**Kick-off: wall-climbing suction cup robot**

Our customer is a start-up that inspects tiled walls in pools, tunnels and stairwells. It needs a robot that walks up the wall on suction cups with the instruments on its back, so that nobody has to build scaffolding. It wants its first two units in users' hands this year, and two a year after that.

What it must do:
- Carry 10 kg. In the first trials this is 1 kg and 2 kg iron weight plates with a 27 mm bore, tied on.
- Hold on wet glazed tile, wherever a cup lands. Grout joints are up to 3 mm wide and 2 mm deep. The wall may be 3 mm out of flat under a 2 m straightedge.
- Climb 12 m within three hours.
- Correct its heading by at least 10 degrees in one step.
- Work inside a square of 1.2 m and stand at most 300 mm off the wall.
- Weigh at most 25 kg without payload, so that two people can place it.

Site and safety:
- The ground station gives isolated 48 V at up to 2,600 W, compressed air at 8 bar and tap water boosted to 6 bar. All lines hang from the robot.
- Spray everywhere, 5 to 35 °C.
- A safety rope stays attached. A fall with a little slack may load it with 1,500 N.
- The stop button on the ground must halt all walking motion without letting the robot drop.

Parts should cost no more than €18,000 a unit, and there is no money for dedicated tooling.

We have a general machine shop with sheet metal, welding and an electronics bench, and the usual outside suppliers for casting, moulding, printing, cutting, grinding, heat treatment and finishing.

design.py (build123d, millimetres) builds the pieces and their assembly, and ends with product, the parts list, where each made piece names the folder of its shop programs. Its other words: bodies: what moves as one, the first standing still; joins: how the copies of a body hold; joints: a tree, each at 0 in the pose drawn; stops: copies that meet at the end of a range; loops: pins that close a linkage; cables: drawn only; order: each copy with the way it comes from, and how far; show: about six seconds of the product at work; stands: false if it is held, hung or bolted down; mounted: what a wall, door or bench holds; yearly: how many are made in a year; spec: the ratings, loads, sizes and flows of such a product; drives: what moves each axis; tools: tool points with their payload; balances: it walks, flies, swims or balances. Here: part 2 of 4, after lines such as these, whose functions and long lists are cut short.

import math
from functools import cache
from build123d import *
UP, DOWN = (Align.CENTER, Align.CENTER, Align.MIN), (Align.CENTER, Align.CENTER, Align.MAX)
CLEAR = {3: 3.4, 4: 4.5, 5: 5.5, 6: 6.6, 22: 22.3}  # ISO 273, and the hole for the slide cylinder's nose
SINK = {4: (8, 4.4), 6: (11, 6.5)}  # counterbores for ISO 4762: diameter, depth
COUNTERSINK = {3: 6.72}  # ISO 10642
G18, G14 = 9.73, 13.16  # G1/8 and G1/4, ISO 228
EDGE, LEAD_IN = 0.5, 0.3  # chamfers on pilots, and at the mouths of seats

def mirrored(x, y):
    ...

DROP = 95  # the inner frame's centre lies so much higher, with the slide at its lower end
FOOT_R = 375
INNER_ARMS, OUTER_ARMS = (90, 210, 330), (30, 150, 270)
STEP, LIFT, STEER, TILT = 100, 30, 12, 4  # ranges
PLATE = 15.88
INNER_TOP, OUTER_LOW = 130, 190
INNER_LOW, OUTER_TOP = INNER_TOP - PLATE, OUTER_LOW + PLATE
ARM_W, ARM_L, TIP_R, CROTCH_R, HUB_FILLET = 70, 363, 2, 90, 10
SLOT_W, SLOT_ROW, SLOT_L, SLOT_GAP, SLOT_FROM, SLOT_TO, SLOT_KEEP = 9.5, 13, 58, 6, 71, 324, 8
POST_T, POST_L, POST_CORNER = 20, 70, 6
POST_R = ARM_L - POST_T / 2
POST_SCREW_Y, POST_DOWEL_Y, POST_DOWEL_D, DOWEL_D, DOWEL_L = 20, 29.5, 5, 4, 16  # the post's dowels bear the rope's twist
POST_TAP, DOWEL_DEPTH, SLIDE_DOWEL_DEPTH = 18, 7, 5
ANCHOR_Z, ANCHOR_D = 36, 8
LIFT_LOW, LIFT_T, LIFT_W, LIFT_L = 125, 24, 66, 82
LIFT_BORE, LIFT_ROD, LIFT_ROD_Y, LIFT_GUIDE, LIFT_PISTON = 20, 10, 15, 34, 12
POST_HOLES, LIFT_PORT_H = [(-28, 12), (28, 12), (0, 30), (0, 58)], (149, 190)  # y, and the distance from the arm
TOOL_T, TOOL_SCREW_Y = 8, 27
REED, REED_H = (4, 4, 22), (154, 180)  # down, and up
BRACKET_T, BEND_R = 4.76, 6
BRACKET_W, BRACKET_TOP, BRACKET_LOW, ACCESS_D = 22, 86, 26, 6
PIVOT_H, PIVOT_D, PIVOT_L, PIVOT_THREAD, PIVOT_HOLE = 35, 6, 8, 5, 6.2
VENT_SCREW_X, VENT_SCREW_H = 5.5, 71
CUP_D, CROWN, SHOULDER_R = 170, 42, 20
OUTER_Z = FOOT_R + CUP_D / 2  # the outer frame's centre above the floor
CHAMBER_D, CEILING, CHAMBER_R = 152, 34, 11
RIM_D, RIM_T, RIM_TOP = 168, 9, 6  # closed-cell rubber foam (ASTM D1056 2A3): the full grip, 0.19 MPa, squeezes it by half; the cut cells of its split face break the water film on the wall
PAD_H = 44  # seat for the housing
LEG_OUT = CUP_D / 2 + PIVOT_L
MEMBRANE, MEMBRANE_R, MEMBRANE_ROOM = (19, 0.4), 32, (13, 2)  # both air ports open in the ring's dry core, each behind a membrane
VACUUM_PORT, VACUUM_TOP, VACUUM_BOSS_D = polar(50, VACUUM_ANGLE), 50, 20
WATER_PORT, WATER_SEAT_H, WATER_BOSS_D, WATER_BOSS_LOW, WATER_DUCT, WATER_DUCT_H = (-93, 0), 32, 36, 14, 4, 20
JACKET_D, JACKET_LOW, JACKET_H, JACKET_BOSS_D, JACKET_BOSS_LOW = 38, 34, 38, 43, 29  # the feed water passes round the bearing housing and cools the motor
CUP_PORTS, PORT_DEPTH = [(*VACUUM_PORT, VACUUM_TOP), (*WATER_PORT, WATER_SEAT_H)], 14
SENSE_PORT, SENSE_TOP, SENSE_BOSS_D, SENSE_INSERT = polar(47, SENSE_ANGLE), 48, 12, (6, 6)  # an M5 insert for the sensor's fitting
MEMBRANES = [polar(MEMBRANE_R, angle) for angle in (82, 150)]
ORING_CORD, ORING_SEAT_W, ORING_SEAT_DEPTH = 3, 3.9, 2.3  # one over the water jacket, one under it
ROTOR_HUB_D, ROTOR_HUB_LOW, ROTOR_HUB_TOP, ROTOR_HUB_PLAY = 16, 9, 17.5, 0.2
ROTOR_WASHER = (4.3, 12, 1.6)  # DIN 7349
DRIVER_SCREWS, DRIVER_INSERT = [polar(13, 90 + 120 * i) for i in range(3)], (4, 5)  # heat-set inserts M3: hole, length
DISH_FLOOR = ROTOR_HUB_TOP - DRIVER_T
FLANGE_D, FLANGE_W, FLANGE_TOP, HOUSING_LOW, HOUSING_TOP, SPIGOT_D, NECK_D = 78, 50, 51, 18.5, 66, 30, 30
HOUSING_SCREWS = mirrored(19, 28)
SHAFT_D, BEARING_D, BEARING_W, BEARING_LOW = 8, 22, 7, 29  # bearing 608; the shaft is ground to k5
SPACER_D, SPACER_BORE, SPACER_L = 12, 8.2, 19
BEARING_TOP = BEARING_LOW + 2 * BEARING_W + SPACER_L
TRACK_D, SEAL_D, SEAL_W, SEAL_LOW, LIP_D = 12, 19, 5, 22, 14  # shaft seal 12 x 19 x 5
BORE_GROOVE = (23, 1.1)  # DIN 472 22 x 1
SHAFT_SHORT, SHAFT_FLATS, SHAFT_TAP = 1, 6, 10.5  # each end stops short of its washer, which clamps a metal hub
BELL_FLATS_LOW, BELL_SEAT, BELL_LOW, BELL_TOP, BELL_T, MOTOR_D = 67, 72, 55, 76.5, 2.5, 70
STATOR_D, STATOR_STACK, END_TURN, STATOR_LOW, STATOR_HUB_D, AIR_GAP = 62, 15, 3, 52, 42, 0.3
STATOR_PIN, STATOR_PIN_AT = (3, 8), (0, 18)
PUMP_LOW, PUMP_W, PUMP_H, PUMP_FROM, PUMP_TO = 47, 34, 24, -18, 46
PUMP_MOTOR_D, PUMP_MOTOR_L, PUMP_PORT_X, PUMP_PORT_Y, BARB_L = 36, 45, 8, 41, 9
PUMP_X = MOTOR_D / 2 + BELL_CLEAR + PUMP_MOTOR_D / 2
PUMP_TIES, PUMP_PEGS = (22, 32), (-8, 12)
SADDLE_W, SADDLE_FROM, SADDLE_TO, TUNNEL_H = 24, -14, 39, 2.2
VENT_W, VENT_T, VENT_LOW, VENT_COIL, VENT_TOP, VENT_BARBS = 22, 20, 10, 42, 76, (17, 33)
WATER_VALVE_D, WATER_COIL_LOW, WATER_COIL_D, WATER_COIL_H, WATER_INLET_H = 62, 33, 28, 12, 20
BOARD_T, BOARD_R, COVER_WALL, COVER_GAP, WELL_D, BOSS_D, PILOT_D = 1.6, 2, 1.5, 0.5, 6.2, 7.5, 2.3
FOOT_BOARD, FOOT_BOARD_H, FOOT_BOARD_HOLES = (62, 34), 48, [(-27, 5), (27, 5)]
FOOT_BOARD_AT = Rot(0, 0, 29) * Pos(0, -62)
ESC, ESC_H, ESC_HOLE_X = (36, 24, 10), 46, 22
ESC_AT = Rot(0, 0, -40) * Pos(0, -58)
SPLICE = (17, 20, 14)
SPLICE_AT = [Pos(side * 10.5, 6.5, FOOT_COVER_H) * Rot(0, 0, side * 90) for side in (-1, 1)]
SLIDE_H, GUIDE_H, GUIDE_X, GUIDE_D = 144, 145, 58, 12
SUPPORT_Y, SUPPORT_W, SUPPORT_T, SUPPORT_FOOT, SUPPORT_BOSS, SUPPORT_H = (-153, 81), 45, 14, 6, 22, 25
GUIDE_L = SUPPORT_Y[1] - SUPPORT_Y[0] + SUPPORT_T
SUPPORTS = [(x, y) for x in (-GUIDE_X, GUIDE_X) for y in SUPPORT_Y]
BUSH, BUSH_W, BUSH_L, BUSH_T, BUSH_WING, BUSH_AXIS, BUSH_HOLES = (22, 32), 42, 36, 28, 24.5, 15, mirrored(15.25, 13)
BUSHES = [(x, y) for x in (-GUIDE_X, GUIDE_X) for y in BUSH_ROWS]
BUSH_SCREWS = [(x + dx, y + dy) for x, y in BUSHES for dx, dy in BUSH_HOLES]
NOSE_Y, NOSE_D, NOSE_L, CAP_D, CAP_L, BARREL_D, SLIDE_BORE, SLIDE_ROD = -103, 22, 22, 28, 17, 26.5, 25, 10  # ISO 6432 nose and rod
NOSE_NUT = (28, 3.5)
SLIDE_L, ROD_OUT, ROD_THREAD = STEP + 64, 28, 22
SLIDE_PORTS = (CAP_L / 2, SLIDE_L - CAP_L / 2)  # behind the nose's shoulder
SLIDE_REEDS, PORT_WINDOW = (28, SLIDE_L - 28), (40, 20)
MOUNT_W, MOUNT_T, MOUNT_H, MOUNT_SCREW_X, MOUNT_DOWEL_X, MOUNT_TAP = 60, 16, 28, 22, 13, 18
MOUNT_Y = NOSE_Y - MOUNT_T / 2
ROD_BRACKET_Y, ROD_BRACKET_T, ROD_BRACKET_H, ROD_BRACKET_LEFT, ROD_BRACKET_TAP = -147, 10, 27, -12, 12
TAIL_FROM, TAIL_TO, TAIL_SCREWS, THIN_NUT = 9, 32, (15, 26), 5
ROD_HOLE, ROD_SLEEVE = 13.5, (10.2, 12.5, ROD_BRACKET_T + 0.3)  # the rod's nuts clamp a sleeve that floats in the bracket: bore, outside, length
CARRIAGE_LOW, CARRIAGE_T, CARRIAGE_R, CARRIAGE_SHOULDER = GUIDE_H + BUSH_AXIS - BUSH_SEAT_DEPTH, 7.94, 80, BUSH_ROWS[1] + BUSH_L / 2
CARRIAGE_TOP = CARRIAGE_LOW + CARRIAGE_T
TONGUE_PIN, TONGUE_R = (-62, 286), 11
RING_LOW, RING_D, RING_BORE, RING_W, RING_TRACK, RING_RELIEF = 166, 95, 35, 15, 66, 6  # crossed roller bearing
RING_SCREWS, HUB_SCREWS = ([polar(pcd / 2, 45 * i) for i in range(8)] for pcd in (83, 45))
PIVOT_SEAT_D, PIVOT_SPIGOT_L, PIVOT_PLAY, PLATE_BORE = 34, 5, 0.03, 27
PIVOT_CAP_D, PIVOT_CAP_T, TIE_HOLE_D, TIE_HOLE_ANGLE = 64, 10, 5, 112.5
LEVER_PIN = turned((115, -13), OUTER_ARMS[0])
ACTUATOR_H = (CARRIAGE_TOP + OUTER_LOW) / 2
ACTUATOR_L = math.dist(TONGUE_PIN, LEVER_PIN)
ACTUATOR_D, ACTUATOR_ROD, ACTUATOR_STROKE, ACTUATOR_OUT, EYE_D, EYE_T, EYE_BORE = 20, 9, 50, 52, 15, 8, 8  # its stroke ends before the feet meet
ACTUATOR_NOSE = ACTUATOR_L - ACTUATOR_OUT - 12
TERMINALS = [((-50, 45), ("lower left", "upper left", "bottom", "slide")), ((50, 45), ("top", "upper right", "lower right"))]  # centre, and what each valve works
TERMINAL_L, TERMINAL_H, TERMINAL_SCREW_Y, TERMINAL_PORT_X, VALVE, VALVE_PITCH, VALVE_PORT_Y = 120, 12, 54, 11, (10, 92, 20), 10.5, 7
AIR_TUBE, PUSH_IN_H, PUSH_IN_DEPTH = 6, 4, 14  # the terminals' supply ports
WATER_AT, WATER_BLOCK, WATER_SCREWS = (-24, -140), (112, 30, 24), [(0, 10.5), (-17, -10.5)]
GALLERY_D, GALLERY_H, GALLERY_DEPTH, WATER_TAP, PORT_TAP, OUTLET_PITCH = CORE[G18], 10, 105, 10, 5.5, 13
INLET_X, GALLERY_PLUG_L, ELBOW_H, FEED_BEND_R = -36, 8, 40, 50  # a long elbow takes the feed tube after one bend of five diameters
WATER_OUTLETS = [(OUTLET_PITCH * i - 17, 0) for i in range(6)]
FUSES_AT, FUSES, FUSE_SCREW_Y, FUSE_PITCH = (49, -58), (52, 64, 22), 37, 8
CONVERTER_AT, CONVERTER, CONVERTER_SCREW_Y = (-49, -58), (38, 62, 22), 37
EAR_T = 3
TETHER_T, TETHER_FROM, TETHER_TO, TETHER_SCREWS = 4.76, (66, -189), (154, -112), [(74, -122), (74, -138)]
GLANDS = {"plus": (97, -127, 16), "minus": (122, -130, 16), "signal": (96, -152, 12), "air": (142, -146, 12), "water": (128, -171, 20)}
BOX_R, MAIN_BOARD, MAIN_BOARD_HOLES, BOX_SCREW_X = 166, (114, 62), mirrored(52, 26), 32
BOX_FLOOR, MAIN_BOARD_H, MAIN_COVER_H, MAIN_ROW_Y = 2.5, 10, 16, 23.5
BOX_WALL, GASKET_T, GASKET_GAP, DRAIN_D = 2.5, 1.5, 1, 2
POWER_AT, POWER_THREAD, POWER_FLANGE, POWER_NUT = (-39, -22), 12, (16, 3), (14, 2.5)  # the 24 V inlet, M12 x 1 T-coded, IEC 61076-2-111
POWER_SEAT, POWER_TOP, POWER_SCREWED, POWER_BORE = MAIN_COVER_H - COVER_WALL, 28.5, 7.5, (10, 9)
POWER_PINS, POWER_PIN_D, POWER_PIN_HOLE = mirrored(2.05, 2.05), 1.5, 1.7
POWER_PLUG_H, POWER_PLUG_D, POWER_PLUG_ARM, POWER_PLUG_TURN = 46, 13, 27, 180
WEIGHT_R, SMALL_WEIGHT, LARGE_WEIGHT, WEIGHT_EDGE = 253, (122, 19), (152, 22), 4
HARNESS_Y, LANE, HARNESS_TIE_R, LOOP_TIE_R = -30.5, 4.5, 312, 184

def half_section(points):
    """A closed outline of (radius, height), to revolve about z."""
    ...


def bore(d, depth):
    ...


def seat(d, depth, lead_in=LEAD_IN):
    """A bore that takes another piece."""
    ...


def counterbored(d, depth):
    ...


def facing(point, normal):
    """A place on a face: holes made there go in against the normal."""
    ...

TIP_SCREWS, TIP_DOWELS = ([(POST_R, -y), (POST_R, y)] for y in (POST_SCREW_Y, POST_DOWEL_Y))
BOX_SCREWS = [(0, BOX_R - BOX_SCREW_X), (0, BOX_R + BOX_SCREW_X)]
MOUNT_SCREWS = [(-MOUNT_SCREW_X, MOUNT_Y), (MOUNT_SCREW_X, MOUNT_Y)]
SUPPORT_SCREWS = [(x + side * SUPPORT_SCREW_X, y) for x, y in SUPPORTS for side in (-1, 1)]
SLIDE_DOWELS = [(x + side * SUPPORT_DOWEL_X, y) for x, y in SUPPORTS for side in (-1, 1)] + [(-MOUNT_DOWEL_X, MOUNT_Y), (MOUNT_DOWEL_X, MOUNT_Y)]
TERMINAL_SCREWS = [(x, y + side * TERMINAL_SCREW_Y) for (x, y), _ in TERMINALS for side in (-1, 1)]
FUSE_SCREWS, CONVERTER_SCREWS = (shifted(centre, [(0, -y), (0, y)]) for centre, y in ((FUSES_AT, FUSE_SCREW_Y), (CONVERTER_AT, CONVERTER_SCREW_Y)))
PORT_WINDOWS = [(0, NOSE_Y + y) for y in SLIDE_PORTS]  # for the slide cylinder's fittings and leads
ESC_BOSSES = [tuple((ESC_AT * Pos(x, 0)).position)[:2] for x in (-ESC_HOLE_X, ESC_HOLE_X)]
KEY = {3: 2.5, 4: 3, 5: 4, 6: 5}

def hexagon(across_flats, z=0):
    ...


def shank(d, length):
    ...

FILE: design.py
@cache
def make_button_screw(d, length):
    """ISO 7380"""
    r, top = 0.95 * d, 0.55 * d
    with BuildPart() as screw:
        revolve(half_section([*shank(d, length), (d / 2, 0), (r, 0), (r, 0.15 * top), (0.75 * r, 0.65 * top), (0.42 * r, top), (0, top)]), Axis.Z)
        extrude(hexagon(KEY[d - 1], top), -0.6 * top, mode=Mode.SUBTRACT)
    return screw.part


@cache
def make_countersunk_screw(d, length):
    """ISO 10642"""
    r = COUNTERSINK[d] / 2
    with BuildPart() as screw:
        revolve(half_section([*shank(d, length), (d / 2, d / 2 - r), (r, 0), (0, 0)]), Axis.Z)
        extrude(hexagon(2 * d / 3), -0.44 * d, mode=Mode.SUBTRACT)
    return screw.part


@cache
def make_set_screw(d, length):
    """ISO 4026"""
    with BuildPart() as screw:
        revolve(half_section([*shank(d, length), (d / 2, 0), (0, 0)]), Axis.Z)
        extrude(hexagon(d / 2), -0.39 * length, mode=Mode.SUBTRACT)
    return screw.part


@cache
def make_tapping_screw():
    """2.9 x 9.5, pan head"""
    with BuildPart() as screw:
        revolve(half_section([(0, -9.5), (0.3, -9.5), (1.45, -7.2), (1.45, 0), (2.75, 0), (2.75, 1.4), (1.8, 2.4), (0, 2.4)]), Axis.Z)
        with Locations((0, 0, 2.4)):
            for turn in (0, 90):
                Box(3, 0.7, 1.3, rotation=(0, 0, turn), align=DOWN, mode=Mode.SUBTRACT)
    return screw.part


@cache
def make_pivot_screw():
    """Shoulder screw with the head, neck and thread of ISO 7379; the shoulder seats on z = 0."""
    neck, head, top = 1.93, 5, PIVOT_L + 4.5
    with BuildPart() as screw:
        thread_end = [*shank(PIVOT_THREAD, 9.5), (PIVOT_THREAD / 2, -2.4), (neck, -2.4), (neck, 0)]
        revolve(half_section([*thread_end, (PIVOT_D / 2, 0), (PIVOT_D / 2, PIVOT_L), (head, PIVOT_L), (head, top - 0.4), (head - 0.4, top), (0, top)]), Axis.Z)
        extrude(hexagon(3, top), -2.4, mode=Mode.SUBTRACT)
    return screw.part


@cache
def make_ring(inside, outside, length, align=UP):
    """Washers, inserts and bearing rings."""
    with BuildPart() as ring:
        Cylinder(outside / 2, length, align=align)
        Hole(inside / 2, length)
    return ring.part


@cache
def make_nut(d, across_flats, height, collar=0):
    with BuildPart() as nut:
        extrude(hexagon(across_flats), height)
        if collar:  # holds the nylon insert
            Cylinder(0.46 * across_flats, height + collar, align=UP)
        Hole(d / 2, height + collar)
    return nut.part


@cache
def make_nose_nut():
    """Round, with four slots for a pin spanner."""
    d, thick = NOSE_NUT
    with BuildPart() as nut:
        add(make_ring(NOSE_D, d, thick))
        with Locations((0, 0, thick)):
            with PolarLocations(NOSE_D / 2, 4):
                Box(d - NOSE_D + 1, 2.5, 1.5, align=DOWN, mode=Mode.SUBTRACT)
    return nut.part


@cache
def make_pin(d, length):
    with BuildPart() as pin:
        Cylinder(d / 2, length, align=UP)
        chamfer(pin.edges().filter_by(GeomType.CIRCLE), d / 10)
    return pin.part


@cache
def make_water_trap():
    """Lets air out of the cup and keeps spray in it"""
    with BuildPart() as membrane:
        Cylinder(MEMBRANE[0] / 2, MEMBRANE[1], align=DOWN)
    return membrane.part


@cache
def make_o_ring(inside):
    with BuildPart() as ring:
        Torus((inside + ORING_CORD) / 2, ORING_CORD / 2)
    return ring.part


@cache
def make_shaft_seal():
    """The open side with the spring is at +z, toward the air, which presses the lip on against the vacuum."""
    r, room = TRACK_D / 2, (SEAL_D - TRACK_D) / 2
    section = [(0.93, 0), (1, 0.1), (1, 0.9), (0.93, 1), (0.78, 1), (0.74, 0.28), (0.42, 0.28), (0.36, 0.45), (0.5, 0.6), (0.5, 0.85), (0.32, 0.95), (0, 0.72), (0.28, 0.28), (0.3, 0)]
    with BuildPart() as seal:
        revolve(half_section([(r + a * room, b * SEAL_W) for a, b in section]), Axis.Z)
    return seal.part


@cache
def make_bore_circlip():
    """DIN 472 22 x 1"""
    r = BORE_GROOVE[0] / 2
    with BuildPart() as clip:
        with BuildSketch():
            Circle(r)
            with Locations((0, -0.5)):
                Circle(r - 2, mode=Mode.SUBTRACT)
            with Locations((-4.5, -8.1), (4.5, -8.1)):
                Circle(2.1)
                Circle(1, mode=Mode.SUBTRACT)
            Rectangle(5.1, 2 * r, align=(Align.CENTER, Align.MAX), mode=Mode.SUBTRACT)
        extrude(amount=1)
    return clip.part


# Push-in fittings: tube, thread, its length, across flats, height of the body, of the collar, bore
SMALL_FITTING, LARGE_FITTING = (4, 5, 4, 10, 14.5, 2.2, 2.5), (6, G18, 6, 13, 16.5, 2.5, 4.5)
INLET_FITTING = (10, G14, 7, 16, 24, 3, 7)
ELBOW_D, ELBOW_LOW = 18, ELBOW_H - 11


def tube_socket(tube, depth):
    bore(tube + 0.2, depth)
    bore(tube + 2, 5)
    with Locations((0, 0, -3)):
        bore(tube + 3.6, 1.5)  # keeps the collar's lip


@cache
def make_fitting(tube, d, thread, across_flats, height, collar, orifice):
    """A hexagon key in its bore drives it where a spanner has no room."""
    r = tube / 2
    with BuildPart() as body:
        revolve(half_section([*shank(d, thread), (d / 2, 0), (r + 2.9, 0), (r + 2.9, height - 0.6), (r + 2.3, height), (0, height)]), Axis.Z)
        extrude(hexagon(across_flats), 0.3 * height)
        extrude(hexagon(orifice), height, both=True, mode=Mode.SUBTRACT)
        with Locations((0, 0, height)):
            tube_socket(tube, height - 2)
    return body.part


@cache
def make_elbow_stud(tube, d, thread, across_flats, height, collar, orifice):
    with BuildPart() as stud:
        stem = [(d / 2, ELBOW_LOW), (orifice / 2 + 1, ELBOW_LOW), (orifice / 2 + 1, ELBOW_LOW + 4), (0, ELBOW_LOW + 4)]
        revolve(half_section([*shank(d, thread), *stem]), Axis.Z)
        extrude(hexagon(across_flats), ELBOW_LOW)
        with Locations((0, 0, ELBOW_LOW + 4)):
            Cylinder(orifice / 2 + 2, 1.5, align=DOWN)  # the bead on which the body swivels
        Hole(orifice / 2, ELBOW_H)
    return stud.part


@cache
def make_elbow_body(tube, d, thread, across_flats, height, collar, orifice):
    """Swivels on its stud; the tube goes in from +x."""
    with BuildPart() as body:
        with Locations((0, 0, ELBOW_LOW)):
            Cylinder(ELBOW_D / 2, ELBOW_H + ELBOW_D / 2 - ELBOW_LOW, align=UP)
        fillet(body.edges().group_by(Axis.Z)[-1], 4)
        with Locations(facing((height, 0, ELBOW_H), (1, 0, 0))):
            Cylinder(ELBOW_D / 2 - 1, height, align=DOWN)
            tube_socket(tube, height - 6)
            bore(orifice - 1, height)
        with Locations(facing((0, 0, ELBOW_LOW), (0, 0, -1))):
            bore(orifice + 2, 4)
            bore(orifice, ELBOW_H + orifice / 2 - ELBOW_LOW)
        with Locations((0, 0, ELBOW_LOW + 4)):
            bore(orifice + 4, 1.5)
    return body.part


@cache
def make_gallery_plug():
    """DIN 906; set with sealant"""
    with BuildPart() as plug:
        revolve(half_section([*shank(G18, GALLERY_PLUG_L), (G18 / 2, 0), (0, 0)]), Axis.Z)
        extrude(hexagon(5), -GALLERY_PLUG_L / 2, mode=Mode.SUBTRACT)
    return plug.part


@cache
def make_collar(tube, d, thread, across_flats, height, collar, orifice):
    r = tube / 2
    outside = [(r + 1.8, height - 4.5), (r + 1.8, height - 3), (r + 1, height - 3), (r + 1, height), (r + 2.4, height), (r + 2.4, height + collar)]
    with BuildPart() as sleeve:
        revolve(half_section([(r + 0.1, height - 4.5), *outside, (r + 0.1, height + collar)]), Axis.Z)
    return sleeve.part


GLAND_SIZES = {12: (15, 16.7, 22, 6), 16: (19, 21.2, 25, 10), 20: (24, 26.5, 29, 13)}  # across flats, cap, height, cable


@cache
def make_gland(d):
    across_flats, cap, height, cable = GLAND_SIZES[d]
    with BuildPart() as gland:
        revolve(half_section([(0, -8), (d / 2, -8), (d / 2, 5.5), (cap / 2, 5.5), (cap / 2, height - 5), (d / 2, height), (0, height)]), Axis.Z)
        extrude(hexagon(across_flats), 3.5)
        Hole(cable / 2, height)
    return gland.part


def cable_tie(loop, width, thick, tail):
    """Drawn tight round the outline `loop` in the xz plane; its head sits on the outline's first side, which faces +x."""
    x, z = loop[0][0], (loop[0][1] + loop[1][1]) / 2
    with BuildPart() as tie:
        with BuildSketch(Plane.XZ):
            inside = Polygon(*loop, align=None)
            offset(amount=thick)
            add(inside, mode=Mode.SUBTRACT)
        extrude(amount=width / 2, both=True)
        with Locations((x + thick / 2, 0, z)):
            Box(4, width + 2.4, 5, align=(Align.MIN, Align.CENTER, Align.CENTER))
            Box(tail, width, thick, align=(Align.MIN, Align.CENTER, Align.CENTER))
    return tie.part


def round_weight(d, t, below):
    """The way of a tie from the plate's rim through its bore, and on through the point `below`."""
    r, cut, inside = d / 2, 0.58 * WEIGHT_EDGE, PLATE_BORE / 2 - 0.13
    return [(r, cut), (r, t - cut), (r - cut, t), (inside, t), (inside, below[1]), below, (r - cut, 0)]


@cache
def make_weight_tie():
    return cable_tie(round_weight(*SMALL_WEIGHT, (ARM_W / 2, -PLATE)), 3.6, 1.2, 26)


@cache
def make_centre_tie():
    return cable_tie(round_weight(LARGE_WEIGHT[0], 2 * LARGE_WEIGHT[1], (PIVOT_CAP_D / 2, 1.72 - PIVOT_CAP_T / 2)), 3.6, 1.2, 5)


@cache
def make_harness_tie():
    """Round an arm's outer web and the lines under it; the arm's wall side is z = 0."""
    x, half, low = -HARNESS_Y, 1.5 * LANE + 0.2, -2 * LANE - 1.2
    web = [(ARM_W / 2, 0), (ARM_W / 2, PLATE), (2 * SLOT_ROW + SLOT_W / 2, PLATE), (2 * SLOT_ROW + SLOT_W / 2, 0)]
    return cable_tie([(x + half, low), (x + half, -2), *web, (x - half, -2), (x - half, low)], 2.5, 1, 5)


@cache
def make_pump_tie():
    x, low = PUMP_W / 2, CROWN + TUNNEL_H - PUMP_LOW
    return cable_tie([(x, 0), (x, PUMP_H), (-x, PUMP_H), (-x, 0), (-SADDLE_W / 2, low), (SADDLE_W / 2, low)], 2.5, 1, 5)


@cache
def make_tether_tie():
    """Round the five lines from the ground, and drawn tight into their jackets."""
    right = [(5.6, -16.5), (6.6, -1.5), (6.6, 1.2), (4.7, 3.1)]
    return cable_tie([*right[1:], *[(-x, z) for x, z in reversed(right)], (-4.3, -17.8), (4.3, -17.8), right[0]], 3.6, 1.2, 5)


@cache
def make_weight(d, t):
    hub, rim, recess = PLATE_BORE / 2 + 9, d / 2 - 9, 0.2 * t
    with BuildPart() as plate:
        Cylinder(d / 2, t, align=UP)
        fillet(plate.edges().filter_by(GeomType.CIRCLE), WEIGHT_EDGE)
        for face, floor in ((0, recess), (t, t - recess)):
            revolve(half_section([(hub, face), (hub + 3, floor), (rim - 3, floor), (rim, face)]), Axis.Z, mode=Mode.SUBTRACT)
        Hole(PLATE_BORE / 2, t)
    return plate.part


EYE_RING, EYE_WIRE, EYE_CENTRE, EYE_THREAD = 9.5, 5, 14, 13  # to the middle of the wire


@cache
def make_hook_eye():
    with BuildPart() as eye:
        revolve(half_section([*shank(ANCHOR_D, EYE_THREAD), (ANCHOR_D / 2, 0), (8, 0), (8, 2.5), (5, 6), (0, 6)]), Axis.Z)
        with Locations(Location((0, 0, EYE_CENTRE), (90, 0, 0))):
            Torus(EYE_RING, EYE_WIRE / 2)
    return eye.part


@cache
def make_rope_eye():
    """The safety rope is knotted into it. Its ring turns on the bolt into the line of the pull"""
    with BuildPart() as eye:
        revolve(half_section([*shank(ANCHOR_D, EYE_THREAD), (ANCHOR_D / 2, 0), (10, 0), (10, 9), (7, 13), (0, 13)]), Axis.Z)
        with Locations(Location((0, 0, 23), (90, 0, 0))):
            Torus(14.5, 4)
    return eye.part


@cache
def make_snap_hook():
    """DIN 5299 C 40 x 4 with its gate shut; it takes no part in a fall, and hangs by its narrow end from the origin, toward -y."""
    small, big, between = 5, 8, 23  # to the middle of the wire
    lean = math.degrees(math.asin((big - small) / between))
    with BuildPart() as hook:
        with BuildLine() as path:
            top = CenterArc((0, -3), small, lean, 180 - 2 * lean)
            bottom = CenterArc((0, -3 - between), big, 180 - lean, 180 + 2 * lean)
            Line(top @ 1, bottom @ 0)
            Line(bottom @ 1, top @ 0)
        with BuildSketch(Plane(top @ 0, z_dir=top % 0)):
            Circle(2)
        sweep(path=path.wire())
    return hook.part


# ---------------------------------------------------------------- Bought units

LIFT_HOLES = sorted({(y, h - LIFT_LOW) for y, z in POST_HOLES for h in (INNER_TOP + z, OUTER_LOW - z)})  # for a standing and for a hanging post
LIFT_RODS = [(0, -LIFT_ROD_Y), (0, LIFT_ROD_Y)]


@cache
def make_lift_cylinder():
    """The rods leave at z = 0."""
    with BuildPart() as body:
        Box(LIFT_T, LIFT_W, LIFT_L, align=UP)
        chamfer(body.edges().filter_by(Axis.Z), 1)
        with Locations(*LIFT_RODS):
            Hole(LIFT_ROD / 2 + 0.03, LIFT_GUIDE)
            with Locations((0, 0, LIFT_GUIDE)):
                Cylinder(LIFT_BORE / 2, LIFT_PISTON + LIFT, align=UP, mode=Mode.SUBTRACT)
            with Locations((0, 0, LIFT_L)):
                bore(LIFT_BORE + 1, 1.5)
                bore(LIFT_BORE - 3, 3)  # end caps behind their circlips
        with Locations((LIFT_T / 2, 0)):
            Box(2 * REED[0], REED[1], LIFT_L, align=UP, mode=Mode.SUBTRACT)  # sensor groove
        with Locations(*[((LIFT_T - REED[0]) / 2, 0, h - LIFT_LOW) for h in REED_H]):
            Box(*REED, align=UP)  # the reed switches in it
        with Locations((6, LIFT_W / 2)):
            Box(2.5, 3, LIFT_L, align=UP, mode=Mode.SUBTRACT)  # a groove of the extrusion
        with Locations(*[facing((-LIFT_T / 2, y, z), (-1, 0, 0)) for y, z in LIFT_HOLES]):
            bore(4, 10)
        with Locations(*[facing((0, y, LIFT_L / 2 - 6), (1, 0, 0)) for y, _ in POST_HOLES[:2]]):
            Hole(CLEAR[4] / 2, LIFT_T)
        with Locations(*[facing((0, -LIFT_W / 2, h - LIFT_LOW), (0, -1, 0)) for h in LIFT_PORT_H]):
            bore(5, 5)
    return body.part


@cache
def make_lift_rod():
    """Drawn fully out: the piston lies against the end of its bore, which sets the working height."""
    with BuildPart() as rod:
        with Locations((0, 0, LIFT_GUIDE)):
            Cylinder(LIFT_ROD / 2, LIFT_GUIDE + LIFT_LOW - BRACKET_TOP - 2, align=DOWN)
            Cylinder(LIFT_BORE / 2 - 0.05, LIFT_PISTON, align=UP)
    return rod.part


@cache
def make_tool_plate():
    with BuildPart() as plate:
        Box(BRACKET_W, LIFT_W - 2, TOOL_T, align=UP)
        chamfer(plate.edges().filter_by(Axis.Z), 1)
        with Locations(*[(x, y, TOOL_T) for x, y in LIFT_RODS]):
            bore(LIFT_ROD, TOOL_T - 2)
        with Locations((0, -TOOL_SCREW_Y), (0, TOOL_SCREW_Y)):
            Hole(2, TOOL_T)
    return plate.part


@cache
def make_slide_cylinder():
    """The nose's shoulder is z = 0, the rod points to +z, the ports face -y; two reed switches lie along +x."""
    with BuildPart() as body:
        with Locations(*[(0, 0, -z) for z in SLIDE_PORTS]):
            Cylinder(CAP_D / 2, CAP_L)
        Cylinder(BARREL_D / 2, SLIDE_L, align=DOWN)
        Cylinder(NOSE_D / 2, NOSE_L, align=UP)
        with Locations(*[(BARREL_D / 2 + 2, 0, -z) for z in SLIDE_REEDS]):
            Box(6, 6, 20)
        with Locations((0, 0, -CAP_L)):
            bore(SLIDE_BORE, SLIDE_L - 2 * CAP_L)
        Hole(SLIDE_ROD / 2 + 0.05, NOSE_L)
        with Locations(*[facing((0, 1 - CAP_D / 2, -z), (0, -1, 0)) for z in SLIDE_PORTS]):
            Cylinder(7.6, 2, align=UP, mode=Mode.SUBTRACT)
            bore(G18, 6.5)
    return body.part


@cache
def make_slide_rod():
    """Drawn fully out."""
    with BuildPart() as rod:
        with Locations((0, 0, -CAP_L)):
            Cylinder(SLIDE_BORE / 2 - 0.05, SLIDE_L - 2 * CAP_L - STEP, align=DOWN)
            Cylinder(SLIDE_ROD / 2, CAP_L + STEP + ROD_OUT + ROD_THREAD, align=UP)
        chamfer(rod.edges().group_by(Axis.Z)[-1], 0.75)
    return rod.part


@cache
def make_guide_shaft():
    with BuildPart() as shaft:
        add(make_pin(GUIDE_D, GUIDE_L))
        Hole(GUIDE_D / 4, GUIDE_L)
    return shaft.part


@cache
def make_ball_bush():
    """Its seat is z = 0; the shaft runs along y above it."""
    d, length = BUSH
    with BuildPart() as block:
        with BuildSketch(Plane.XZ):
            right = [(BUSH_W / 2, 0), (BUSH_W / 2, BUSH_WING), (0.45 * d, BUSH_WING), (0.35 * d, BUSH_T)]
            Polygon(*right, *[(-x, z) for x, z in reversed(right)], align=None)
        extrude(amount=BUSH_L / 2, both=True)
        with Locations(*[facing((0, side * BUSH_L / 2, BUSH_AXIS), (0, side, 0)) for side in (-1, 1)]):
            bore(d, (BUSH_L - length) / 2)
            bore(0.6 * d + 0.4 * GUIDE_D, (BUSH_L - length) / 2 + 0.03 * d)
            bore(GUIDE_D + 0.04, BUSH_L)
        with Locations(*[facing(point, (0, 0, -1)) for point in BUSH_HOLES]):
            bore(4.3, BUSH_T)
            bore(5, 12)
    return block.part


def roller_track(side):
    r, half, middle = RING_TRACK / 2 + 0.25 * side, 4.2, RING_W / 2
    return [(r, 0), (r, middle - half), (r + half, middle), (r, middle + half), (r, RING_W)]


@cache
def make_steering_outer_ring():
    with BuildPart() as ring:
        revolve(half_section([*roller_track(1)[::-1], (RING_D / 2 - EDGE, 0), (RING_D / 2, EDGE), (RING_D / 2, RING_W - EDGE), (RING_D / 2 - EDGE, RING_W)]), Axis.Z)
        with Locations(*[(x, y, RING_W) for x, y in RING_SCREWS]):
            counterbored(4, RING_W)
    return ring.part


@cache
def make_steering_inner_ring():
    with BuildPart() as ring:
        revolve(half_section([*roller_track(-1), (RING_BORE / 2 + EDGE, RING_W), (RING_BORE / 2, RING_W - EDGE), (RING_BORE / 2, 0)]), Axis.Z)
        with Locations(*HUB_SCREWS):
            Hole(2, RING_W)
    return ring.part


def actuator_eye(x, toward):
    with Locations((x, 0)):
        Cylinder(EYE_D / 2, EYE_T)
        with Locations((toward * 7, 0)):
            Box(10, ACTUATOR_ROD, EYE_T)
        Hole(EYE_BORE / 2, EYE_T)


@cache
def make_steering_actuator():
    """The rear eye is the origin, the rod points to +x."""
    with BuildPart() as case:
        with Locations(facing((ACTUATOR_NOSE, 0, 0), (1, 0, 0))):
            Cylinder(ACTUATOR_D / 2, ACTUATOR_NOSE - 11, align=DOWN)
            chamfer(case.edges().filter_by(GeomType.CIRCLE), 1.5)
            bore(ACTUATOR_ROD + 0.1, 10)
            with Locations((0, 0, -10)):
                bore(15, ACTUATOR_STROKE + 12)  # the nut's room
        with BuildSketch(*[Plane.YZ.offset(x) for x in (ACTUATOR_NOSE - 8, 22)]):  # the seams of its two end caps
            Circle(ACTUATOR_D / 2 + 1)
            Circle(ACTUATOR_D / 2 - EDGE, mode=Mode.SUBTRACT)
        extrude(amount=1, mode=Mode.SUBTRACT)
        actuator_eye(0, 1)
    return case.part


@cache
def make_steering_rod():
    """Drawn at mid-stroke; its eye is the origin."""
    nut = ACTUATOR_NOSE - ACTUATOR_L - 10 - ACTUATOR_STROKE / 2
    with BuildPart() as rod:
        with Locations(facing((nut, 0, 0), (1, 0, 0))):
            Cylinder(7.45, 12, align=DOWN)
            Cylinder(ACTUATOR_ROD / 2 - 0.01, -nut - 10, align=UP)
        actuator_eye(0, -1)
    return rod.part


@cache
def make_motor_windings():
    """The wound stator on its hub; the wall is z = 0."""
    with BuildPart() as stator:
        with BuildSketch(Plane.XY.offset(STATOR_LOW)):
            Circle(STATOR_D / 2)
            Circle(STATOR_HUB_D / 2, mode=Mode.SUBTRACT)
            with PolarLocations(STATOR_D / 2, 24):
                Rectangle(14, 1.5, mode=Mode.SUBTRACT)
        extrude(amount=STATOR_STACK + 2 * END_TURN)
        with Locations((0, 0, FLANGE_TOP)):
            Cylinder(STATOR_HUB_D / 2, STATOR_LOW + END_TURN + STATOR_STACK - FLANGE_TOP, align=UP)
            Hole(NECK_D / 2 + 0.02, BELL_TOP)
        with Locations(facing((*STATOR_PIN_AT, FLANGE_TOP), (0, 0, -1))):
            bore(STATOR_PIN[0] + 0.2, STATOR_PIN[1] / 2 + 1)
    return stator.part


@cache
def make_motor_bell():
    """Its hub is centred on the rotor shaft, drives it by the flats, and bears on the upper bearing; the wall is z = 0."""
    r, magnets, roof, well = MOTOR_D / 2, STATOR_D / 2 + AIR_GAP, BELL_TOP - BELL_T, 7
    hub = [(0, BEARING_TOP), (SPACER_D / 2, BEARING_TOP), (SPACER_D / 2, HOUSING_TOP + 1), (well + 3, HOUSING_TOP + 3), (well + 3, roof)]
    with BuildPart() as bell:
        revolve(half_section([*hub, (magnets, roof), (magnets, BELL_LOW), (r, BELL_LOW), (r, BELL_TOP - 1), (r - 1, BELL_TOP), (well, BELL_TOP), (well, BELL_SEAT), (0, BELL_SEAT)]), Axis.Z)
        with Locations((0, 0, BELL_TOP)):
            with PolarLocations(21, 6):
                bore(14, BELL_T)
        with Locations(facing((0, 0, BEARING_TOP), (0, 0, -1))):
            seat(SHAFT_D + 0.04, BELL_SEAT - BEARING_TOP)
        with Locations(*[(0, side * (SHAFT_FLATS / 2 + 1.02), BELL_SEAT) for side in (-1, 1)]):
            Box(SHAFT_FLATS, 2, BELL_SEAT - BELL_FLATS_LOW - EDGE, align=DOWN)  # the flats
    return bell.part


def barb():
    Cylinder(2, BARB_L, align=UP)
    with Locations((0, 0, BARB_L)):
        bore(2.4, BARB_L + 2)


def screw_head():
    Cone(2, 1.6, 1.5, align=UP)
    with Locations((0, 0, 1.5)):
        bore(1.6, 1)


@cache
def make_pump():
    """Crank housing and valve head; the motor stands over the origin."""
    with BuildPart() as pump:
        with BuildSketch():
            with Locations((0, (PUMP_FROM + PUMP_TO) / 2)):
                RectangleRounded(PUMP_W, PUMP_TO - PUMP_FROM, 3)
        extrude(amount=PUMP_H)
        with BuildSketch(Plane.XZ.offset(-sum(PUMP_TIES) / 2)):  # the seam at the diaphragm
            with Locations((0, PUMP_H / 2)):
                Rectangle(PUMP_W + 2, PUMP_H + 2)
                Rectangle(PUMP_W - 1.2, PUMP_H - 1.2, mode=Mode.SUBTRACT)
        extrude(amount=0.5, both=True, mode=Mode.SUBTRACT)
        with Locations((-PUMP_PORT_X, PUMP_PORT_Y, PUMP_H), (PUMP_PORT_X, PUMP_PORT_Y, PUMP_H)):
            barb()
        with Locations(*[(x, y, PUMP_H) for x, y in mirrored(PUMP_W / 2 - 2.6, -PUMP_FROM - 2.6)]):
            screw_head()  # the motor's
        with Locations(*[facing((x, PUMP_TO, PUMP_H / 2 + z), (0, 1, 0)) for x, z in mirrored(PUMP_W / 2 - 5.5, PUMP_H / 2 - 4)]):
            screw_head()  # the valve head's
        with Locations(*[facing((0, y, 0), (0, 0, -1)) for y in PUMP_PEGS]):
            bore(4.2, 4)
    return pump.part


@cache
def make_pump_motor():
    r = PUMP_MOTOR_D / 2
    with BuildPart() as motor:
        revolve(half_section([(0, 0), (r, 0), (r, PUMP_MOTOR_L - 1), (r - 1, PUMP_MOTOR_L), (r - 2, PUMP_MOTOR_L), (r - 2, PUMP_MOTOR_L - 1), (7, PUMP_MOTOR_L - 1), (6, PUMP_MOTOR_L + 3), (0, PUMP_MOTOR_L + 3)]), Axis.Z)
        with Locations((-12, 0, PUMP_MOTOR_L - 1), (12, 0, PUMP_MOTOR_L - 1)):
            Cylinder(1.8, 5, align=UP)  # the leads are moulded in
    return motor.part


@cache
def make_water_valve():
    """Its side port can't swing over the cup's shoulder: the outlet is screwed tight into its insert first, with sealant, and the insert
    is then bonded in with the push-in inlet toward -y. Coil, bonnet and diaphragm come off from above."""
    r = WATER_VALVE_D / 2
    with BuildPart() as valve:
        with BuildSketch(Plane.XZ):
            with BuildLine():
                Polyline((0, WATER_COIL_LOW), *shank(G18, 6), (G18 / 2, 0), (9, 0), (9, 2), (14, 6), (22, 11), (r, 11), (r, 13.3), (r - 0.6, 13.5), (r, 13.7), (r, 16), (r - 6, 16))
                RadiusArc((r - 6, 16), (WATER_COIL_D / 2, WATER_COIL_LOW), -18)
                Line((WATER_COIL_D / 2, WATER_COIL_LOW), (0, WATER_COIL_LOW))
            make_face()
        revolve(axis=Axis.Z)
        with Locations((0, 0, 16)):
            with PolarLocations(r - 3, 4, 45):
                Cylinder(2.7, 3, align=UP)  # the bonnet's screws
        with Locations(facing((0, -r - 3, WATER_INLET_H), (0, -1, 0))):
            Cylinder(3.6, r - 6, align=DOWN)
            bore(4.2, 12)
        with Locations(facing((0, r - 1, 8), (0, 1, 0))):  # the spare port and its socket plug
            Cylinder(5.2, r - 6, align=DOWN)
            bore(5, 4)
        with Locations((0, 0, 2)):
            bore(5, 8)
    return valve.part


@cache
def make_water_coil():
    with BuildPart() as coil:
        Cylinder(WATER_COIL_D / 2, WATER_COIL_H, align=UP)
        fillet(coil.edges().group_by(Axis.Z)[-1], 2)
    return coil.part


@cache
def make_water_coil_nut():
    """With its washer, on the end of the armature's tube."""
    with BuildPart() as nut:
        Cylinder(8, 0.6, align=UP)
        extrude(hexagon(10), 2.2)
        Cylinder(3, 2.8, align=UP)
    return nut.part

@cache
def make_vent_valve():
    """Its back lies on y = 0, with room for the pivot screw's head; z is the height over the wall."""
    with BuildPart() as valve:
        with Locations((0, VENT_T / 2, VENT_LOW)):
            Box(VENT_W, VENT_T, VENT_COIL - VENT_LOW, align=UP)
        fillet(valve.edges().filter_by(Axis.Z), 3)
        with Locations(facing((0, 0, PIVOT_H), (0, -1, 0))):
            bore(11, 6)
        with Locations(*[facing((VENT_W / 2, VENT_T - 7, h), (1, 0, 0)) for h in VENT_BARBS], facing((-VENT_W / 2, VENT_T - 7, VENT_BARBS[0]), (-1, 0, 0))):
            barb()
        with Locations(facing((0, VENT_T + 2, VENT_BARBS[0]), (0, 1, 0))):
            Cylinder(4.5, 2, align=DOWN)  # the seat's plug
            bore(4, 2)
    return valve.part


@cache
def make_vent_yoke():
    with BuildPart() as yoke:
        with Locations((0, VENT_T / 2, VENT_COIL)):
            Box(VENT_W, VENT_T, VENT_TOP - VENT_COIL, align=UP)
        with Locations((0, VENT_T, VENT_COIL + 2), (0, VENT_T, VENT_COIL + 14)):
            Box(VENT_W, 2 * VENT_T - 3, 10, align=UP, mode=Mode.SUBTRACT)
        with Locations(*[facing((x, 0, VENT_SCREW_H), (0, 1, 0)) for x in (-VENT_SCREW_X, VENT_SCREW_X)]):
            Hole(CLEAR[3] / 2, VENT_T)
    return yoke.part


@cache
def make_vent_cap():
    """Covers the end of the yoke; the core's round head stands out of it."""
    with BuildPart() as cap:
        with BuildSketch(Plane.XY.offset(VENT_TOP)):
            with Locations((0, VENT_T / 2)):
                RectangleRounded(VENT_W, VENT_T, 4)
        extrude(amount=2)
        with Locations((0, VENT_T / 2, VENT_TOP)):
            Cylinder(7.5, 4, align=UP)
        fillet(cap.edges().group_by(Axis.Z)[-1], 1)
    return cap.part


@cache
def make_vent_coil():
    with BuildPart() as coil:
        with BuildSketch(Plane.XY.offset(VENT_COIL + 2), Plane.XY.offset(VENT_COIL + 14)):
            with Locations((0, VENT_T / 2 + 0.75)):
                RectangleRounded(VENT_W - 1, VENT_T - 1.5, 4)
        extrude(amount=10)
    return coil.part


def cased(size, ear_y, hole):
    """A potted module with a screw ear at each end."""
    with BuildPart() as module:
        Box(*size, align=UP)
        fillet(module.edges().filter_by(Axis.Z), 2)
        with BuildSketch():
            SlotCenterToCenter(2 * ear_y, 2 * hole + 1, rotation=90)
            with Locations((0, -ear_y), (0, ear_y)):
                Circle(hole / 2, mode=Mode.SUBTRACT)
        extrude(amount=EAR_T)
    return module.part


@cache
def make_speed_controller():
    with BuildPart() as controller:
        add(cased((ESC[1], ESC[0], ESC[2]), ESC_HOLE_X, CLEAR[3]), rotation=(0, 0, 90))
        with Locations((0, 0, ESC[2])):
            with GridLocations(0, 4, 1, 5):
                Box(ESC[0] - 6, 2, 2, align=DOWN, mode=Mode.SUBTRACT)  # cooling fins
    return controller.part


@cache
def make_converter():
    return cased(CONVERTER, CONVERTER_SCREW_Y, CLEAR[4])


FUSE_WAYS = [FUSE_PITCH * (i - 3) for i in range(7)]
FUSE_TERMINAL_X, FUSE_FEED_Y = (-19, 19), (-14, 2)


@cache
def make_fuse_block():
    with BuildPart() as block:
        add(cased(FUSES, FUSE_SCREW_Y, CLEAR[4]))
        with BuildSketch(Plane.XY.offset(FUSES[2])):  # the sealed lid over the blade fuses
            RectangleRounded(28, FUSES[1] - 2, 3)
        extrude(amount=8)
        with Locations(*[(x, y, FUSES[2]) for y in FUSE_WAYS for x in FUSE_TERMINAL_X]):
            bore(4, 4)  # each wire goes in through a seal
        with Locations(*[facing((FUSES[0] / 2, y, FUSES[2] / 2), (1, 0, 0)) for y in FUSE_FEED_Y]):
            bore(7.4, 6)  # the supply's clamps
    return block.part


@cache
def make_power_inlet():
    """Stands on the main board, whose underside is z = 0; the seal in its flange lies against the lid."""
    with BuildPart() as inlet:
        with Locations((0, 0, BOARD_T)):
            Cylinder(POWER_THREAD / 2, POWER_TOP - BOARD_T, align=UP)
            with Locations(*POWER_PINS):
                Cylinder(POWER_PIN_D / 2, BOARD_T + 1.5, align=DOWN)
        with Locations((0, 0, POWER_SEAT)):
            Cylinder(POWER_FLANGE[0] / 2, POWER_FLANGE[1], align=DOWN)
        with Locations((0, 0, POWER_TOP)):
            seat(*POWER_BORE)
    return inlet.part


@cache
def make_power_plug():
    """Its ring is screwed on the inlet; the lead leaves toward +x."""
    r, ring, low = POWER_PLUG_D / 2, POWER_THREAD / 2 + 1.5, POWER_TOP - POWER_SCREWED
    insert, tip = POWER_BORE[0] / 2 - 0.1, POWER_TOP - POWER_BORE[1] + EDGE
    with BuildPart() as plug:
        inside = [(0, tip), (insert, tip), (insert, POWER_TOP), (POWER_THREAD / 2, POWER_TOP), (POWER_THREAD / 2, low)]
        revolve(half_section([*inside, (ring, low), (ring, POWER_TOP + 5), (r, POWER_TOP + 6), (r, POWER_PLUG_H + r - 2), (r - 2, POWER_PLUG_H + r), (0, POWER_PLUG_H + r)]), Axis.Z)
        with Locations(facing((0, 0, POWER_PLUG_H), (1, 0, 0))):
            Cone(r - 1, r - 2, POWER_PLUG_ARM, align=UP)
    return plug.part


@cache
def make_lever_connector():
    """Three wires go in from -y."""
    with BuildPart() as connector:
        Box(SPLICE[0], SPLICE[1], SPLICE[2] - 3, align=UP)
        chamfer(connector.edges().filter_by(Axis.X).group_by(Axis.Z)[-1].sort_by(Axis.Y)[-1], 4)
        with Locations(*[(x, -2, SPLICE[2]) for x in (-5.4, 0, 5.4)]):
            Box(4.4, 14, 4, align=DOWN)  # levers
        with Locations(*[facing((x, -SPLICE[1] / 2, 5), (0, -1, 0)) for x in (-5.4, 0, 5.4)]):
            bore(4, 6)
    return connector.part


VALVE_TOP = TERMINAL_H + VALVE[2]


def valve_x(works, name):
    return VALVE_PITCH * (works.index(name) - (len(works) - 1) / 2)


@cache
def make_valve_terminal(works):
    """A valve for each cylinder on one base: air in and on at +y, bus and coil supply in and on at -y, outlets on top."""
    with BuildPart() as terminal:
        Box(VALVE_PITCH * len(works) + 4, TERMINAL_L, TERMINAL_H, align=UP)
        with Locations(*[(x, y, TERMINAL_H) for x, y in mirrored(TERMINAL_PORT_X, TERMINAL_SCREW_Y)]):
            Cylinder(5.5, PUSH_IN_H, align=UP)
            Hole(AIR_TUBE / 2, PUSH_IN_DEPTH - PUSH_IN_H)  # collet and seal
            Cylinder(AIR_TUBE / 2 + 0.1, PUSH_IN_H, align=UP, mode=Mode.SUBTRACT)
        for name in works:
            with Locations((valve_x(works, name), 0, VALVE_TOP)):
                Box(*VALVE, align=DOWN)
                with Locations((0, -VALVE_PORT_Y), (0, VALVE_PORT_Y)):
                    Cylinder(4.8, 4, align=UP)
                    Hole(3.1 if name == "slide" else 2.1, 4)
                with Locations((0, -38), (0, -28)):
                    Cylinder(3, 6, align=UP)  # throttle screws with lock nuts
                if name != "slide":
                    with Locations((0, 34)):
                        Cylinder(4.5, 8, align=UP)  # the regulator for the stroke toward the wall
        with Locations((0, -TERMINAL_SCREW_Y), (0, TERMINAL_SCREW_Y)):
            Hole(CLEAR[4] / 2, TERMINAL_H)
    return terminal.part


@cache
def make_blanking_plug():
    """Ends the air line in the last terminal's onward port; the port's collet grips its stem like a tube"""
    r, grip = AIR_TUBE / 2, 14
    with BuildPart() as plug:
        stem = [(0, -PUSH_IN_DEPTH), (r - EDGE, -PUSH_IN_DEPTH), (r, EDGE - PUSH_IN_DEPTH), (r, grip / 2)]
        revolve(half_section([*stem, (r + 1, grip / 2), (r + 1, grip), (0, grip)]), Axis.Z)
    return plug.part


# ---------------------------------------------------------------- Where each copy sits

INNER = Plane((RIM_T - RIM_TOP, 0, OUTER_Z + DROP), x_dir=(0, 1, 0), z_dir=(1, 0, 0)).location  # the rims are drawn free
OUTER = INNER * Pos(0, -DROP)
FEET = ("top", "lower left", "lower right", "upper right", "upper left", "bottom")
FRAME_OF = ("inner",) * 3 + ("outer",) * 3
WALL_SIDE = {"inner": INNER_LOW, "outer": OUTER_LOW}
TIED_AT = [[HARNESS_TIE_R]] * 3 + [[LOOP_TIE_R, HARNESS_TIE_R]] * 2 + [[]]  # the bottom foot's lines hang free
ARMS = [INNER * Rot(0, 0, angle) for angle in INNER_ARMS] + [OUTER * Rot(0, 0, angle) for angle in OUTER_ARMS]
FOOT = [arm * Pos(FOOT_R, 0) for arm in ARMS]
POSTS = [arm * (Pos(POST_R, 0, INNER_TOP) if k < 3 else Pos(POST_R, 0, OUTER_LOW) * Rot(180, 0, 0)) for k, arm in enumerate(ARMS)]
FLIP = Rot(180, 0, 0)
SLIDE = INNER * Pos(0, NOSE_Y, SLIDE_H) * Rot(90, 0, 0)
ROD_END = OUTER * Pos(0, ROD_BRACKET_Y - ROD_BRACKET_T / 2 + ROD_SLEEVE[2], SLIDE_H) * Rot(90, 0, 0)  # the outer frame's weight hangs on the lower nut
ACTUATOR = OUTER * Pos(*LEVER_PIN, ACTUATOR_H) * Rot(0, 0, math.degrees(math.atan2(TONGUE_PIN[1] - LEVER_PIN[1], TONGUE_PIN[0] - LEVER_PIN[0])))
BOX = ARMS[0] * Pos(BOX_R, 0, INNER_LOW) * FLIP
MAIN = BOX * Pos(0, 0, MAIN_BOARD_H)
POWER = MAIN * Pos(POWER_AT)
POWER_PLUG = POWER * Rot(0, 0, POWER_PLUG_TURN)
TERMINALS_ON = [INNER * Pos(*centre, INNER_LOW) * FLIP for centre, _ in TERMINALS]
FUSES_ON, CONVERTER_ON = (INNER * Pos(*centre, INNER_LOW) * FLIP for centre in (FUSES_AT, CONVERTER_AT))
WATER_ON = INNER * Pos(*WATER_AT, INNER_LOW) * Rot(0, 180, 0)
BOARD = FOOT_BOARD_AT * Pos(0, 0, FOOT_BOARD_H)
HOOK_EYE, ROPE_EYE = (POSTS[0] * Plane((0, side * ARM_W / 2, ANCHOR_Z), x_dir=(1, 0, 0), z_dir=(0, side, 0)).location for side in (1, -1))
GALLERY_END = WATER_ON * facing((-WATER_BLOCK[0] / 2, 0, GALLERY_H), (-1, 0, 0))
FEED_RUN = Vector(GLANDS["water"][:2]) - Vector(WATER_AT[0] - INLET_X, WATER_AT[1])  # from the inlet to the water's gland
WATER_INLET = WATER_ON * Plane((INLET_X, 0, WATER_BLOCK[2]), x_dir=(-FEED_RUN.X, FEED_RUN.Y, 0), z_dir=(0, 0, 1)).location
INLET_MOUTH = WATER_INLET * facing((0, 0, ELBOW_H), (1, 0, 0))
TETHER_LINES = {"plus": (-3.5, 0, 7), "minus": (3.5, 0, 7), "water": (0, -7.8, 10), "signal": (-3, -15.2, 6), "air": (3, -15.2, 6)}  # place in the bundle, diameter
TETHER_RUN = [(395, 12 - OUTER_Z - DROP, 290), (332, 30 - OUTER_Z - DROP, 262), (270, -442, 237), (183, -264, 205), (150, -205, 200)]  # from the floor up
TETHER_WAY = [
    Plane(point, z_dir=Vector(after) - Vector(before), x_dir=Vector(-2, -0.5, 1).cross(Vector(after) - Vector(before))).location
    for before, point, after in zip(TETHER_RUN[:1] + TETHER_RUN, TETHER_RUN, TETHER_RUN[1:])
]

where, body_of = {}, {}


def place(piece, body, *locations):
    for location in locations:
        where.setdefault(piece, []).append(location)
        body_of[f"{piece}-{len(where[piece])}"] = body


def level(frame, points, h, turn=Location()):
    return [frame * Pos(x, y, h) * turn for x, y in points]


def fittings(size, body, *locations):
    place(f"{size} fitting", body, *locations)
    place(f"{size} collar", body, *locations)


for k, (foot, frame, arm, post) in enumerate(zip(FOOT, FRAME_OF, ARMS, POSTS)):
    leg, cup, rotor = (f"{FEET[k]} {link}" for link in ("leg", "cup", "rotor"))
    on = lambda h, x=0, y=0: foot * Pos(x, y, h)
    pivots = [foot * facing((0, side * CUP_D / 2, PIVOT_H), (0, side, 0)) for side in (-1, 1)]
    weight = arm * Pos(WEIGHT_R, 0, INNER_TOP if k < 3 else OUTER_TOP)

    place("Post" if k else "Anchor post", frame, post)
    place("Post screw", frame, *level(post, [(0, y) for _, y in TIP_SCREWS], SINK[6][1] - PLATE, FLIP))
    place("Post dowel", frame, *level(post, [(0, y) for _, y in TIP_DOWELS], DOWEL_DEPTH - DOWEL_L))
    place("Lift screw", frame, *[post * facing((SINK[4][1] - POST_T / 2, y, z), (-1, 0, 0)) for y, z in POST_HOLES])
    place("Lift cylinder", frame, on(LIFT_LOW))
    fittings("Small", frame, *[foot * facing((0, -LIFT_W / 2, h), (0, -1, 0)) for h in LIFT_PORT_H])
    place("Small weight", frame, weight)
    place("Weight tie", frame, weight * Rot(0, 0, 90), weight * Rot(0, 0, -90))
    place("Harness tie", frame, *[arm * Pos(r, 0, WALL_SIDE[frame]) * Rot(0, 0, -90) for r in TIED_AT[k]])

    place("Lift rod", leg, *level(foot, LIFT_RODS, LIFT_LOW))
    place("Tool plate", leg, on(BRACKET_TOP))
    place("Foot bracket", leg, on(BRACKET_TOP))
    place("Bracket screw", leg, *level(foot, [(0, -TOOL_SCREW_Y), (0, TOOL_SCREW_Y)], BRACKET_TOP - BRACKET_T, FLIP))
    for piece in ("Vent valve", "Vent yoke", "Vent coil", "Vent cap"):
        place(piece, leg, on(0, 0, LEG_OUT))
    place("Vent screw", leg, *[foot * facing((x, LEG_OUT + VENT_T, VENT_SCREW_H), (0, 1, 0)) for x in (-VENT_SCREW_X, VENT_SCREW_X)])

    for piece in ("Cup", "Bearing housing"):
        place(piece, cup, foot)
    place("Soft rim", cup, on(RIM_TOP - RIM_T))
    for piece in ("Pivot insert", "Pivot screw", "Tilt washer"):
        place(piece, cup, *pivots)
    place("Housing insert", cup, *level(foot, HOUSING_SCREWS, PAD_H))
    place("Port insert", cup, *[foot * Pos(port) for port in CUP_PORTS])
    place("Sense insert", cup, on(SENSE_TOP, *SENSE_PORT))
    place("Housing screw", cup, *level(foot, HOUSING_SCREWS, FLANGE_TOP - SINK[4][1]))
    place("O-ring", cup, on(JACKET_LOW - ORING_SEAT_DEPTH / 2))
    place("Jacket O-ring", cup, on(PAD_H - ORING_SEAT_DEPTH / 2))
    place("Shaft seal", cup, on(SEAL_LOW))
    place("Bearing outer ring", cup, on(BEARING_LOW), on(BEARING_TOP - BEARING_W))
    place("Bore circlip", cup, on(BEARING_TOP))
    place("Stator pin", cup, on(FLANGE_TOP - STATOR_PIN[1] / 2, *STATOR_PIN_AT))
    place("Motor windings", cup, foot)
    place("Pump", cup, on(PUMP_LOW, PUMP_X))
    place("Pump motor", cup, on(PUMP_LOW + PUMP_H, PUMP_X))
    place("Pump tie", cup, *[on(PUMP_LOW, PUMP_X, y) for y in PUMP_TIES])
    place("Water valve", cup, on(WATER_SEAT_H, *WATER_PORT))
    place("Water coil", cup, on(WATER_SEAT_H + WATER_COIL_LOW, *WATER_PORT))
    place("Water coil nut", cup, on(WATER_SEAT_H + WATER_COIL_LOW + WATER_COIL_H, *WATER_PORT))
    fittings("Large", cup, on(VACUUM_TOP, *VACUUM_PORT))
    fittings("Small", cup, on(SENSE_TOP, *SENSE_PORT))
    place("Water trap", cup, *level(foot, MEMBRANES, CEILING))
    place("Speed controller", cup, foot * ESC_AT * Pos(0, 0, ESC_H))
    place("Tapping screw", cup, *level(foot, ESC_BOSSES, ESC_H + EAR_T), *level(foot * BOARD, FOOT_BOARD_HOLES, BOARD_T + COVER_WALL))
    place("Foot board", cup, foot * BOARD)
    place("Foot cover", cup, foot * BOARD)
    place("Lever connector", cup, *[foot * BOARD * spot for spot in SPLICE_AT])

    place("Rotor", rotor, foot)
    place("Rotor shaft", rotor, foot)
    place("Rotor driver", rotor, foot)
    place("Driver insert", rotor, *level(foot, DRIVER_SCREWS, DISH_FLOOR))
    place("Driver screw", rotor, *level(foot, DRIVER_SCREWS, ROTOR_HUB_TOP))
    place("Rotor washer", rotor, on(ROTOR_HUB_LOW) * FLIP, on(BELL_SEAT))
    place("Rotor screw", rotor, on(ROTOR_HUB_LOW - ROTOR_WASHER[2]) * FLIP, on(BELL_SEAT + ROTOR_WASHER[2]))
    place("Bearing inner ring", rotor, on(BEARING_LOW), on(BEARING_TOP - BEARING_W))
    place("Bearing spacer", rotor, on(BEARING_LOW + BEARING_W))
    place("Motor bell", rotor, foot)

place("Inner frame", "inner", INNER * Pos(0, 0, INNER_LOW))
place("Dowel", "inner", *level(INNER, SLIDE_DOWELS, INNER_TOP + SLIDE_DOWEL_DEPTH - DOWEL_L))
place("Shaft support", "inner", *[INNER * Pos(x, y, INNER_TOP) * Rot(0, 0, 0 if x > 0 else 180) for x, y in SUPPORTS])
place("Support screw", "inner", *level(INNER, SUPPORT_SCREWS, INNER_TOP + SUPPORT_FOOT))
place("Guide set screw", "inner", *[support * facing((SUPPORT_BOSS / 2, 0, GUIDE_H - INNER_TOP), (1, 0, 0)) for support in where["Shaft support"]])
place("Guide shaft", "inner", *level(INNER, [(x, SUPPORT_Y[1] + SUPPORT_T / 2) for x in (-GUIDE_X, GUIDE_X)], GUIDE_H, Rot(90, 0, 0)))
place("Cylinder mount", "inner", INNER * Pos(0, MOUNT_Y, INNER_TOP))
place("Mount screw", "inner", *level(INNER, MOUNT_SCREWS, INNER_LOW + SINK[6][1], FLIP))
place("Slide cylinder", "inner", SLIDE)
place("Nose nut", "inner", SLIDE * Pos(0, 0, MOUNT_T))
fittings("Large", "inner", *level(INNER, PORT_WINDOWS, SLIDE_H - CAP_D / 2 + 1, FLIP))
place("Valve terminal", "inner", TERMINALS_ON[0])
place("Second valve terminal", "inner", TERMINALS_ON[1])
place("Blanking plug", "inner", TERMINALS_ON[0] * Pos(-TERMINAL_PORT_X, TERMINAL_SCREW_Y, TERMINAL_H + PUSH_IN_H))
place("Water manifold", "inner", WATER_ON)
place("Gallery plug", "inner", GALLERY_END)
place("Fuse block", "inner", FUSES_ON)
place("Converter", "inner", CONVERTER_ON)
fittings("Small", "inner", *level(WATER_ON, WATER_OUTLETS, WATER_BLOCK[2]))
place("Inlet fitting", "inner", WATER_INLET)
place("Inlet elbow", "inner", WATER_INLET)
place("Inlet collar", "inner", INLET_MOUTH)
place("Terminal screw", "inner", *level(INNER, TERMINAL_SCREWS, INNER_LOW - TERMINAL_H, FLIP))
place("Water manifold screw", "inner", *level(WATER_ON, WATER_SCREWS, WATER_BLOCK[2]))
place("Module screw", "inner", *level(INNER, FUSE_SCREWS + CONVERTER_SCREWS, INNER_LOW - EAR_T, FLIP), *level(INNER, BOX_SCREWS, INNER_LOW - BOX_FLOOR, FLIP))
place("Controller box", "inner", BOX)
place("Controller gasket", "inner", MAIN * Pos(0, 0, -(GASKET_GAP + GASKET_T) / 2))
place("Main board", "inner", MAIN)
place("Controller lid", "inner", MAIN)
place("Power inlet", "inner", POWER)
place("Power inlet nut", "inner", POWER * Pos(0, 0, MAIN_COVER_H))
place("Power plug", "inner", POWER_PLUG)
place("Tapping screw", "inner", *level(MAIN, MAIN_BOARD_HOLES, BOARD_T + COVER_WALL))
place("Tether plate", "inner", INNER * Pos(0, 0, INNER_LOW - TETHER_T))
place("Tether screw", "inner", *level(INNER, TETHER_SCREWS, INNER_LOW - TETHER_T, FLIP))
for x, y, d in GLANDS.values():
    place({12: "Small gland", 16: "Large gland", 20: "Water gland"}[d], "inner", INNER * Pos(x, y, INNER_LOW))
place("Tether tie", "inner", *[INNER * spot * Rot(-90, 0, 0) for spot in TETHER_WAY[2:]])
place("Rope eye", "inner", ROPE_EYE)
place("Hook eye", "inner", HOOK_EYE)
place("Snap hook", "inner", HOOK_EYE * Plane((EYE_WIRE / 2 - EYE_RING, 0, EYE_CENTRE), x_dir=(0, -1, 0), z_dir=(0, 0, 1)).location)

place("Carriage plate", "carriage", OUTER * Pos(0, 0, CARRIAGE_LOW))
place("Ball bush", "carriage", *level(OUTER, BUSHES, GUIDE_H + BUSH_AXIS, FLIP))
place("Bush screw", "carriage", *level(OUTER, BUSH_SCREWS, GUIDE_H + BUSH_AXIS - BUSH_WING, FLIP))
place("Slide rod", "carriage", SLIDE)
place("Rod bracket", "carriage", OUTER * Pos(0, ROD_BRACKET_Y, CARRIAGE_LOW))
place("Tail screw", "carriage", *level(OUTER, [(x, ROD_BRACKET_Y) for x in TAIL_SCREWS], CARRIAGE_TOP))
place("Rod sleeve", "carriage", ROD_END)
place("Rod nut", "carriage", ROD_END * Pos(0, 0, -THIN_NUT), ROD_END * Pos(0, 0, ROD_SLEEVE[2]))
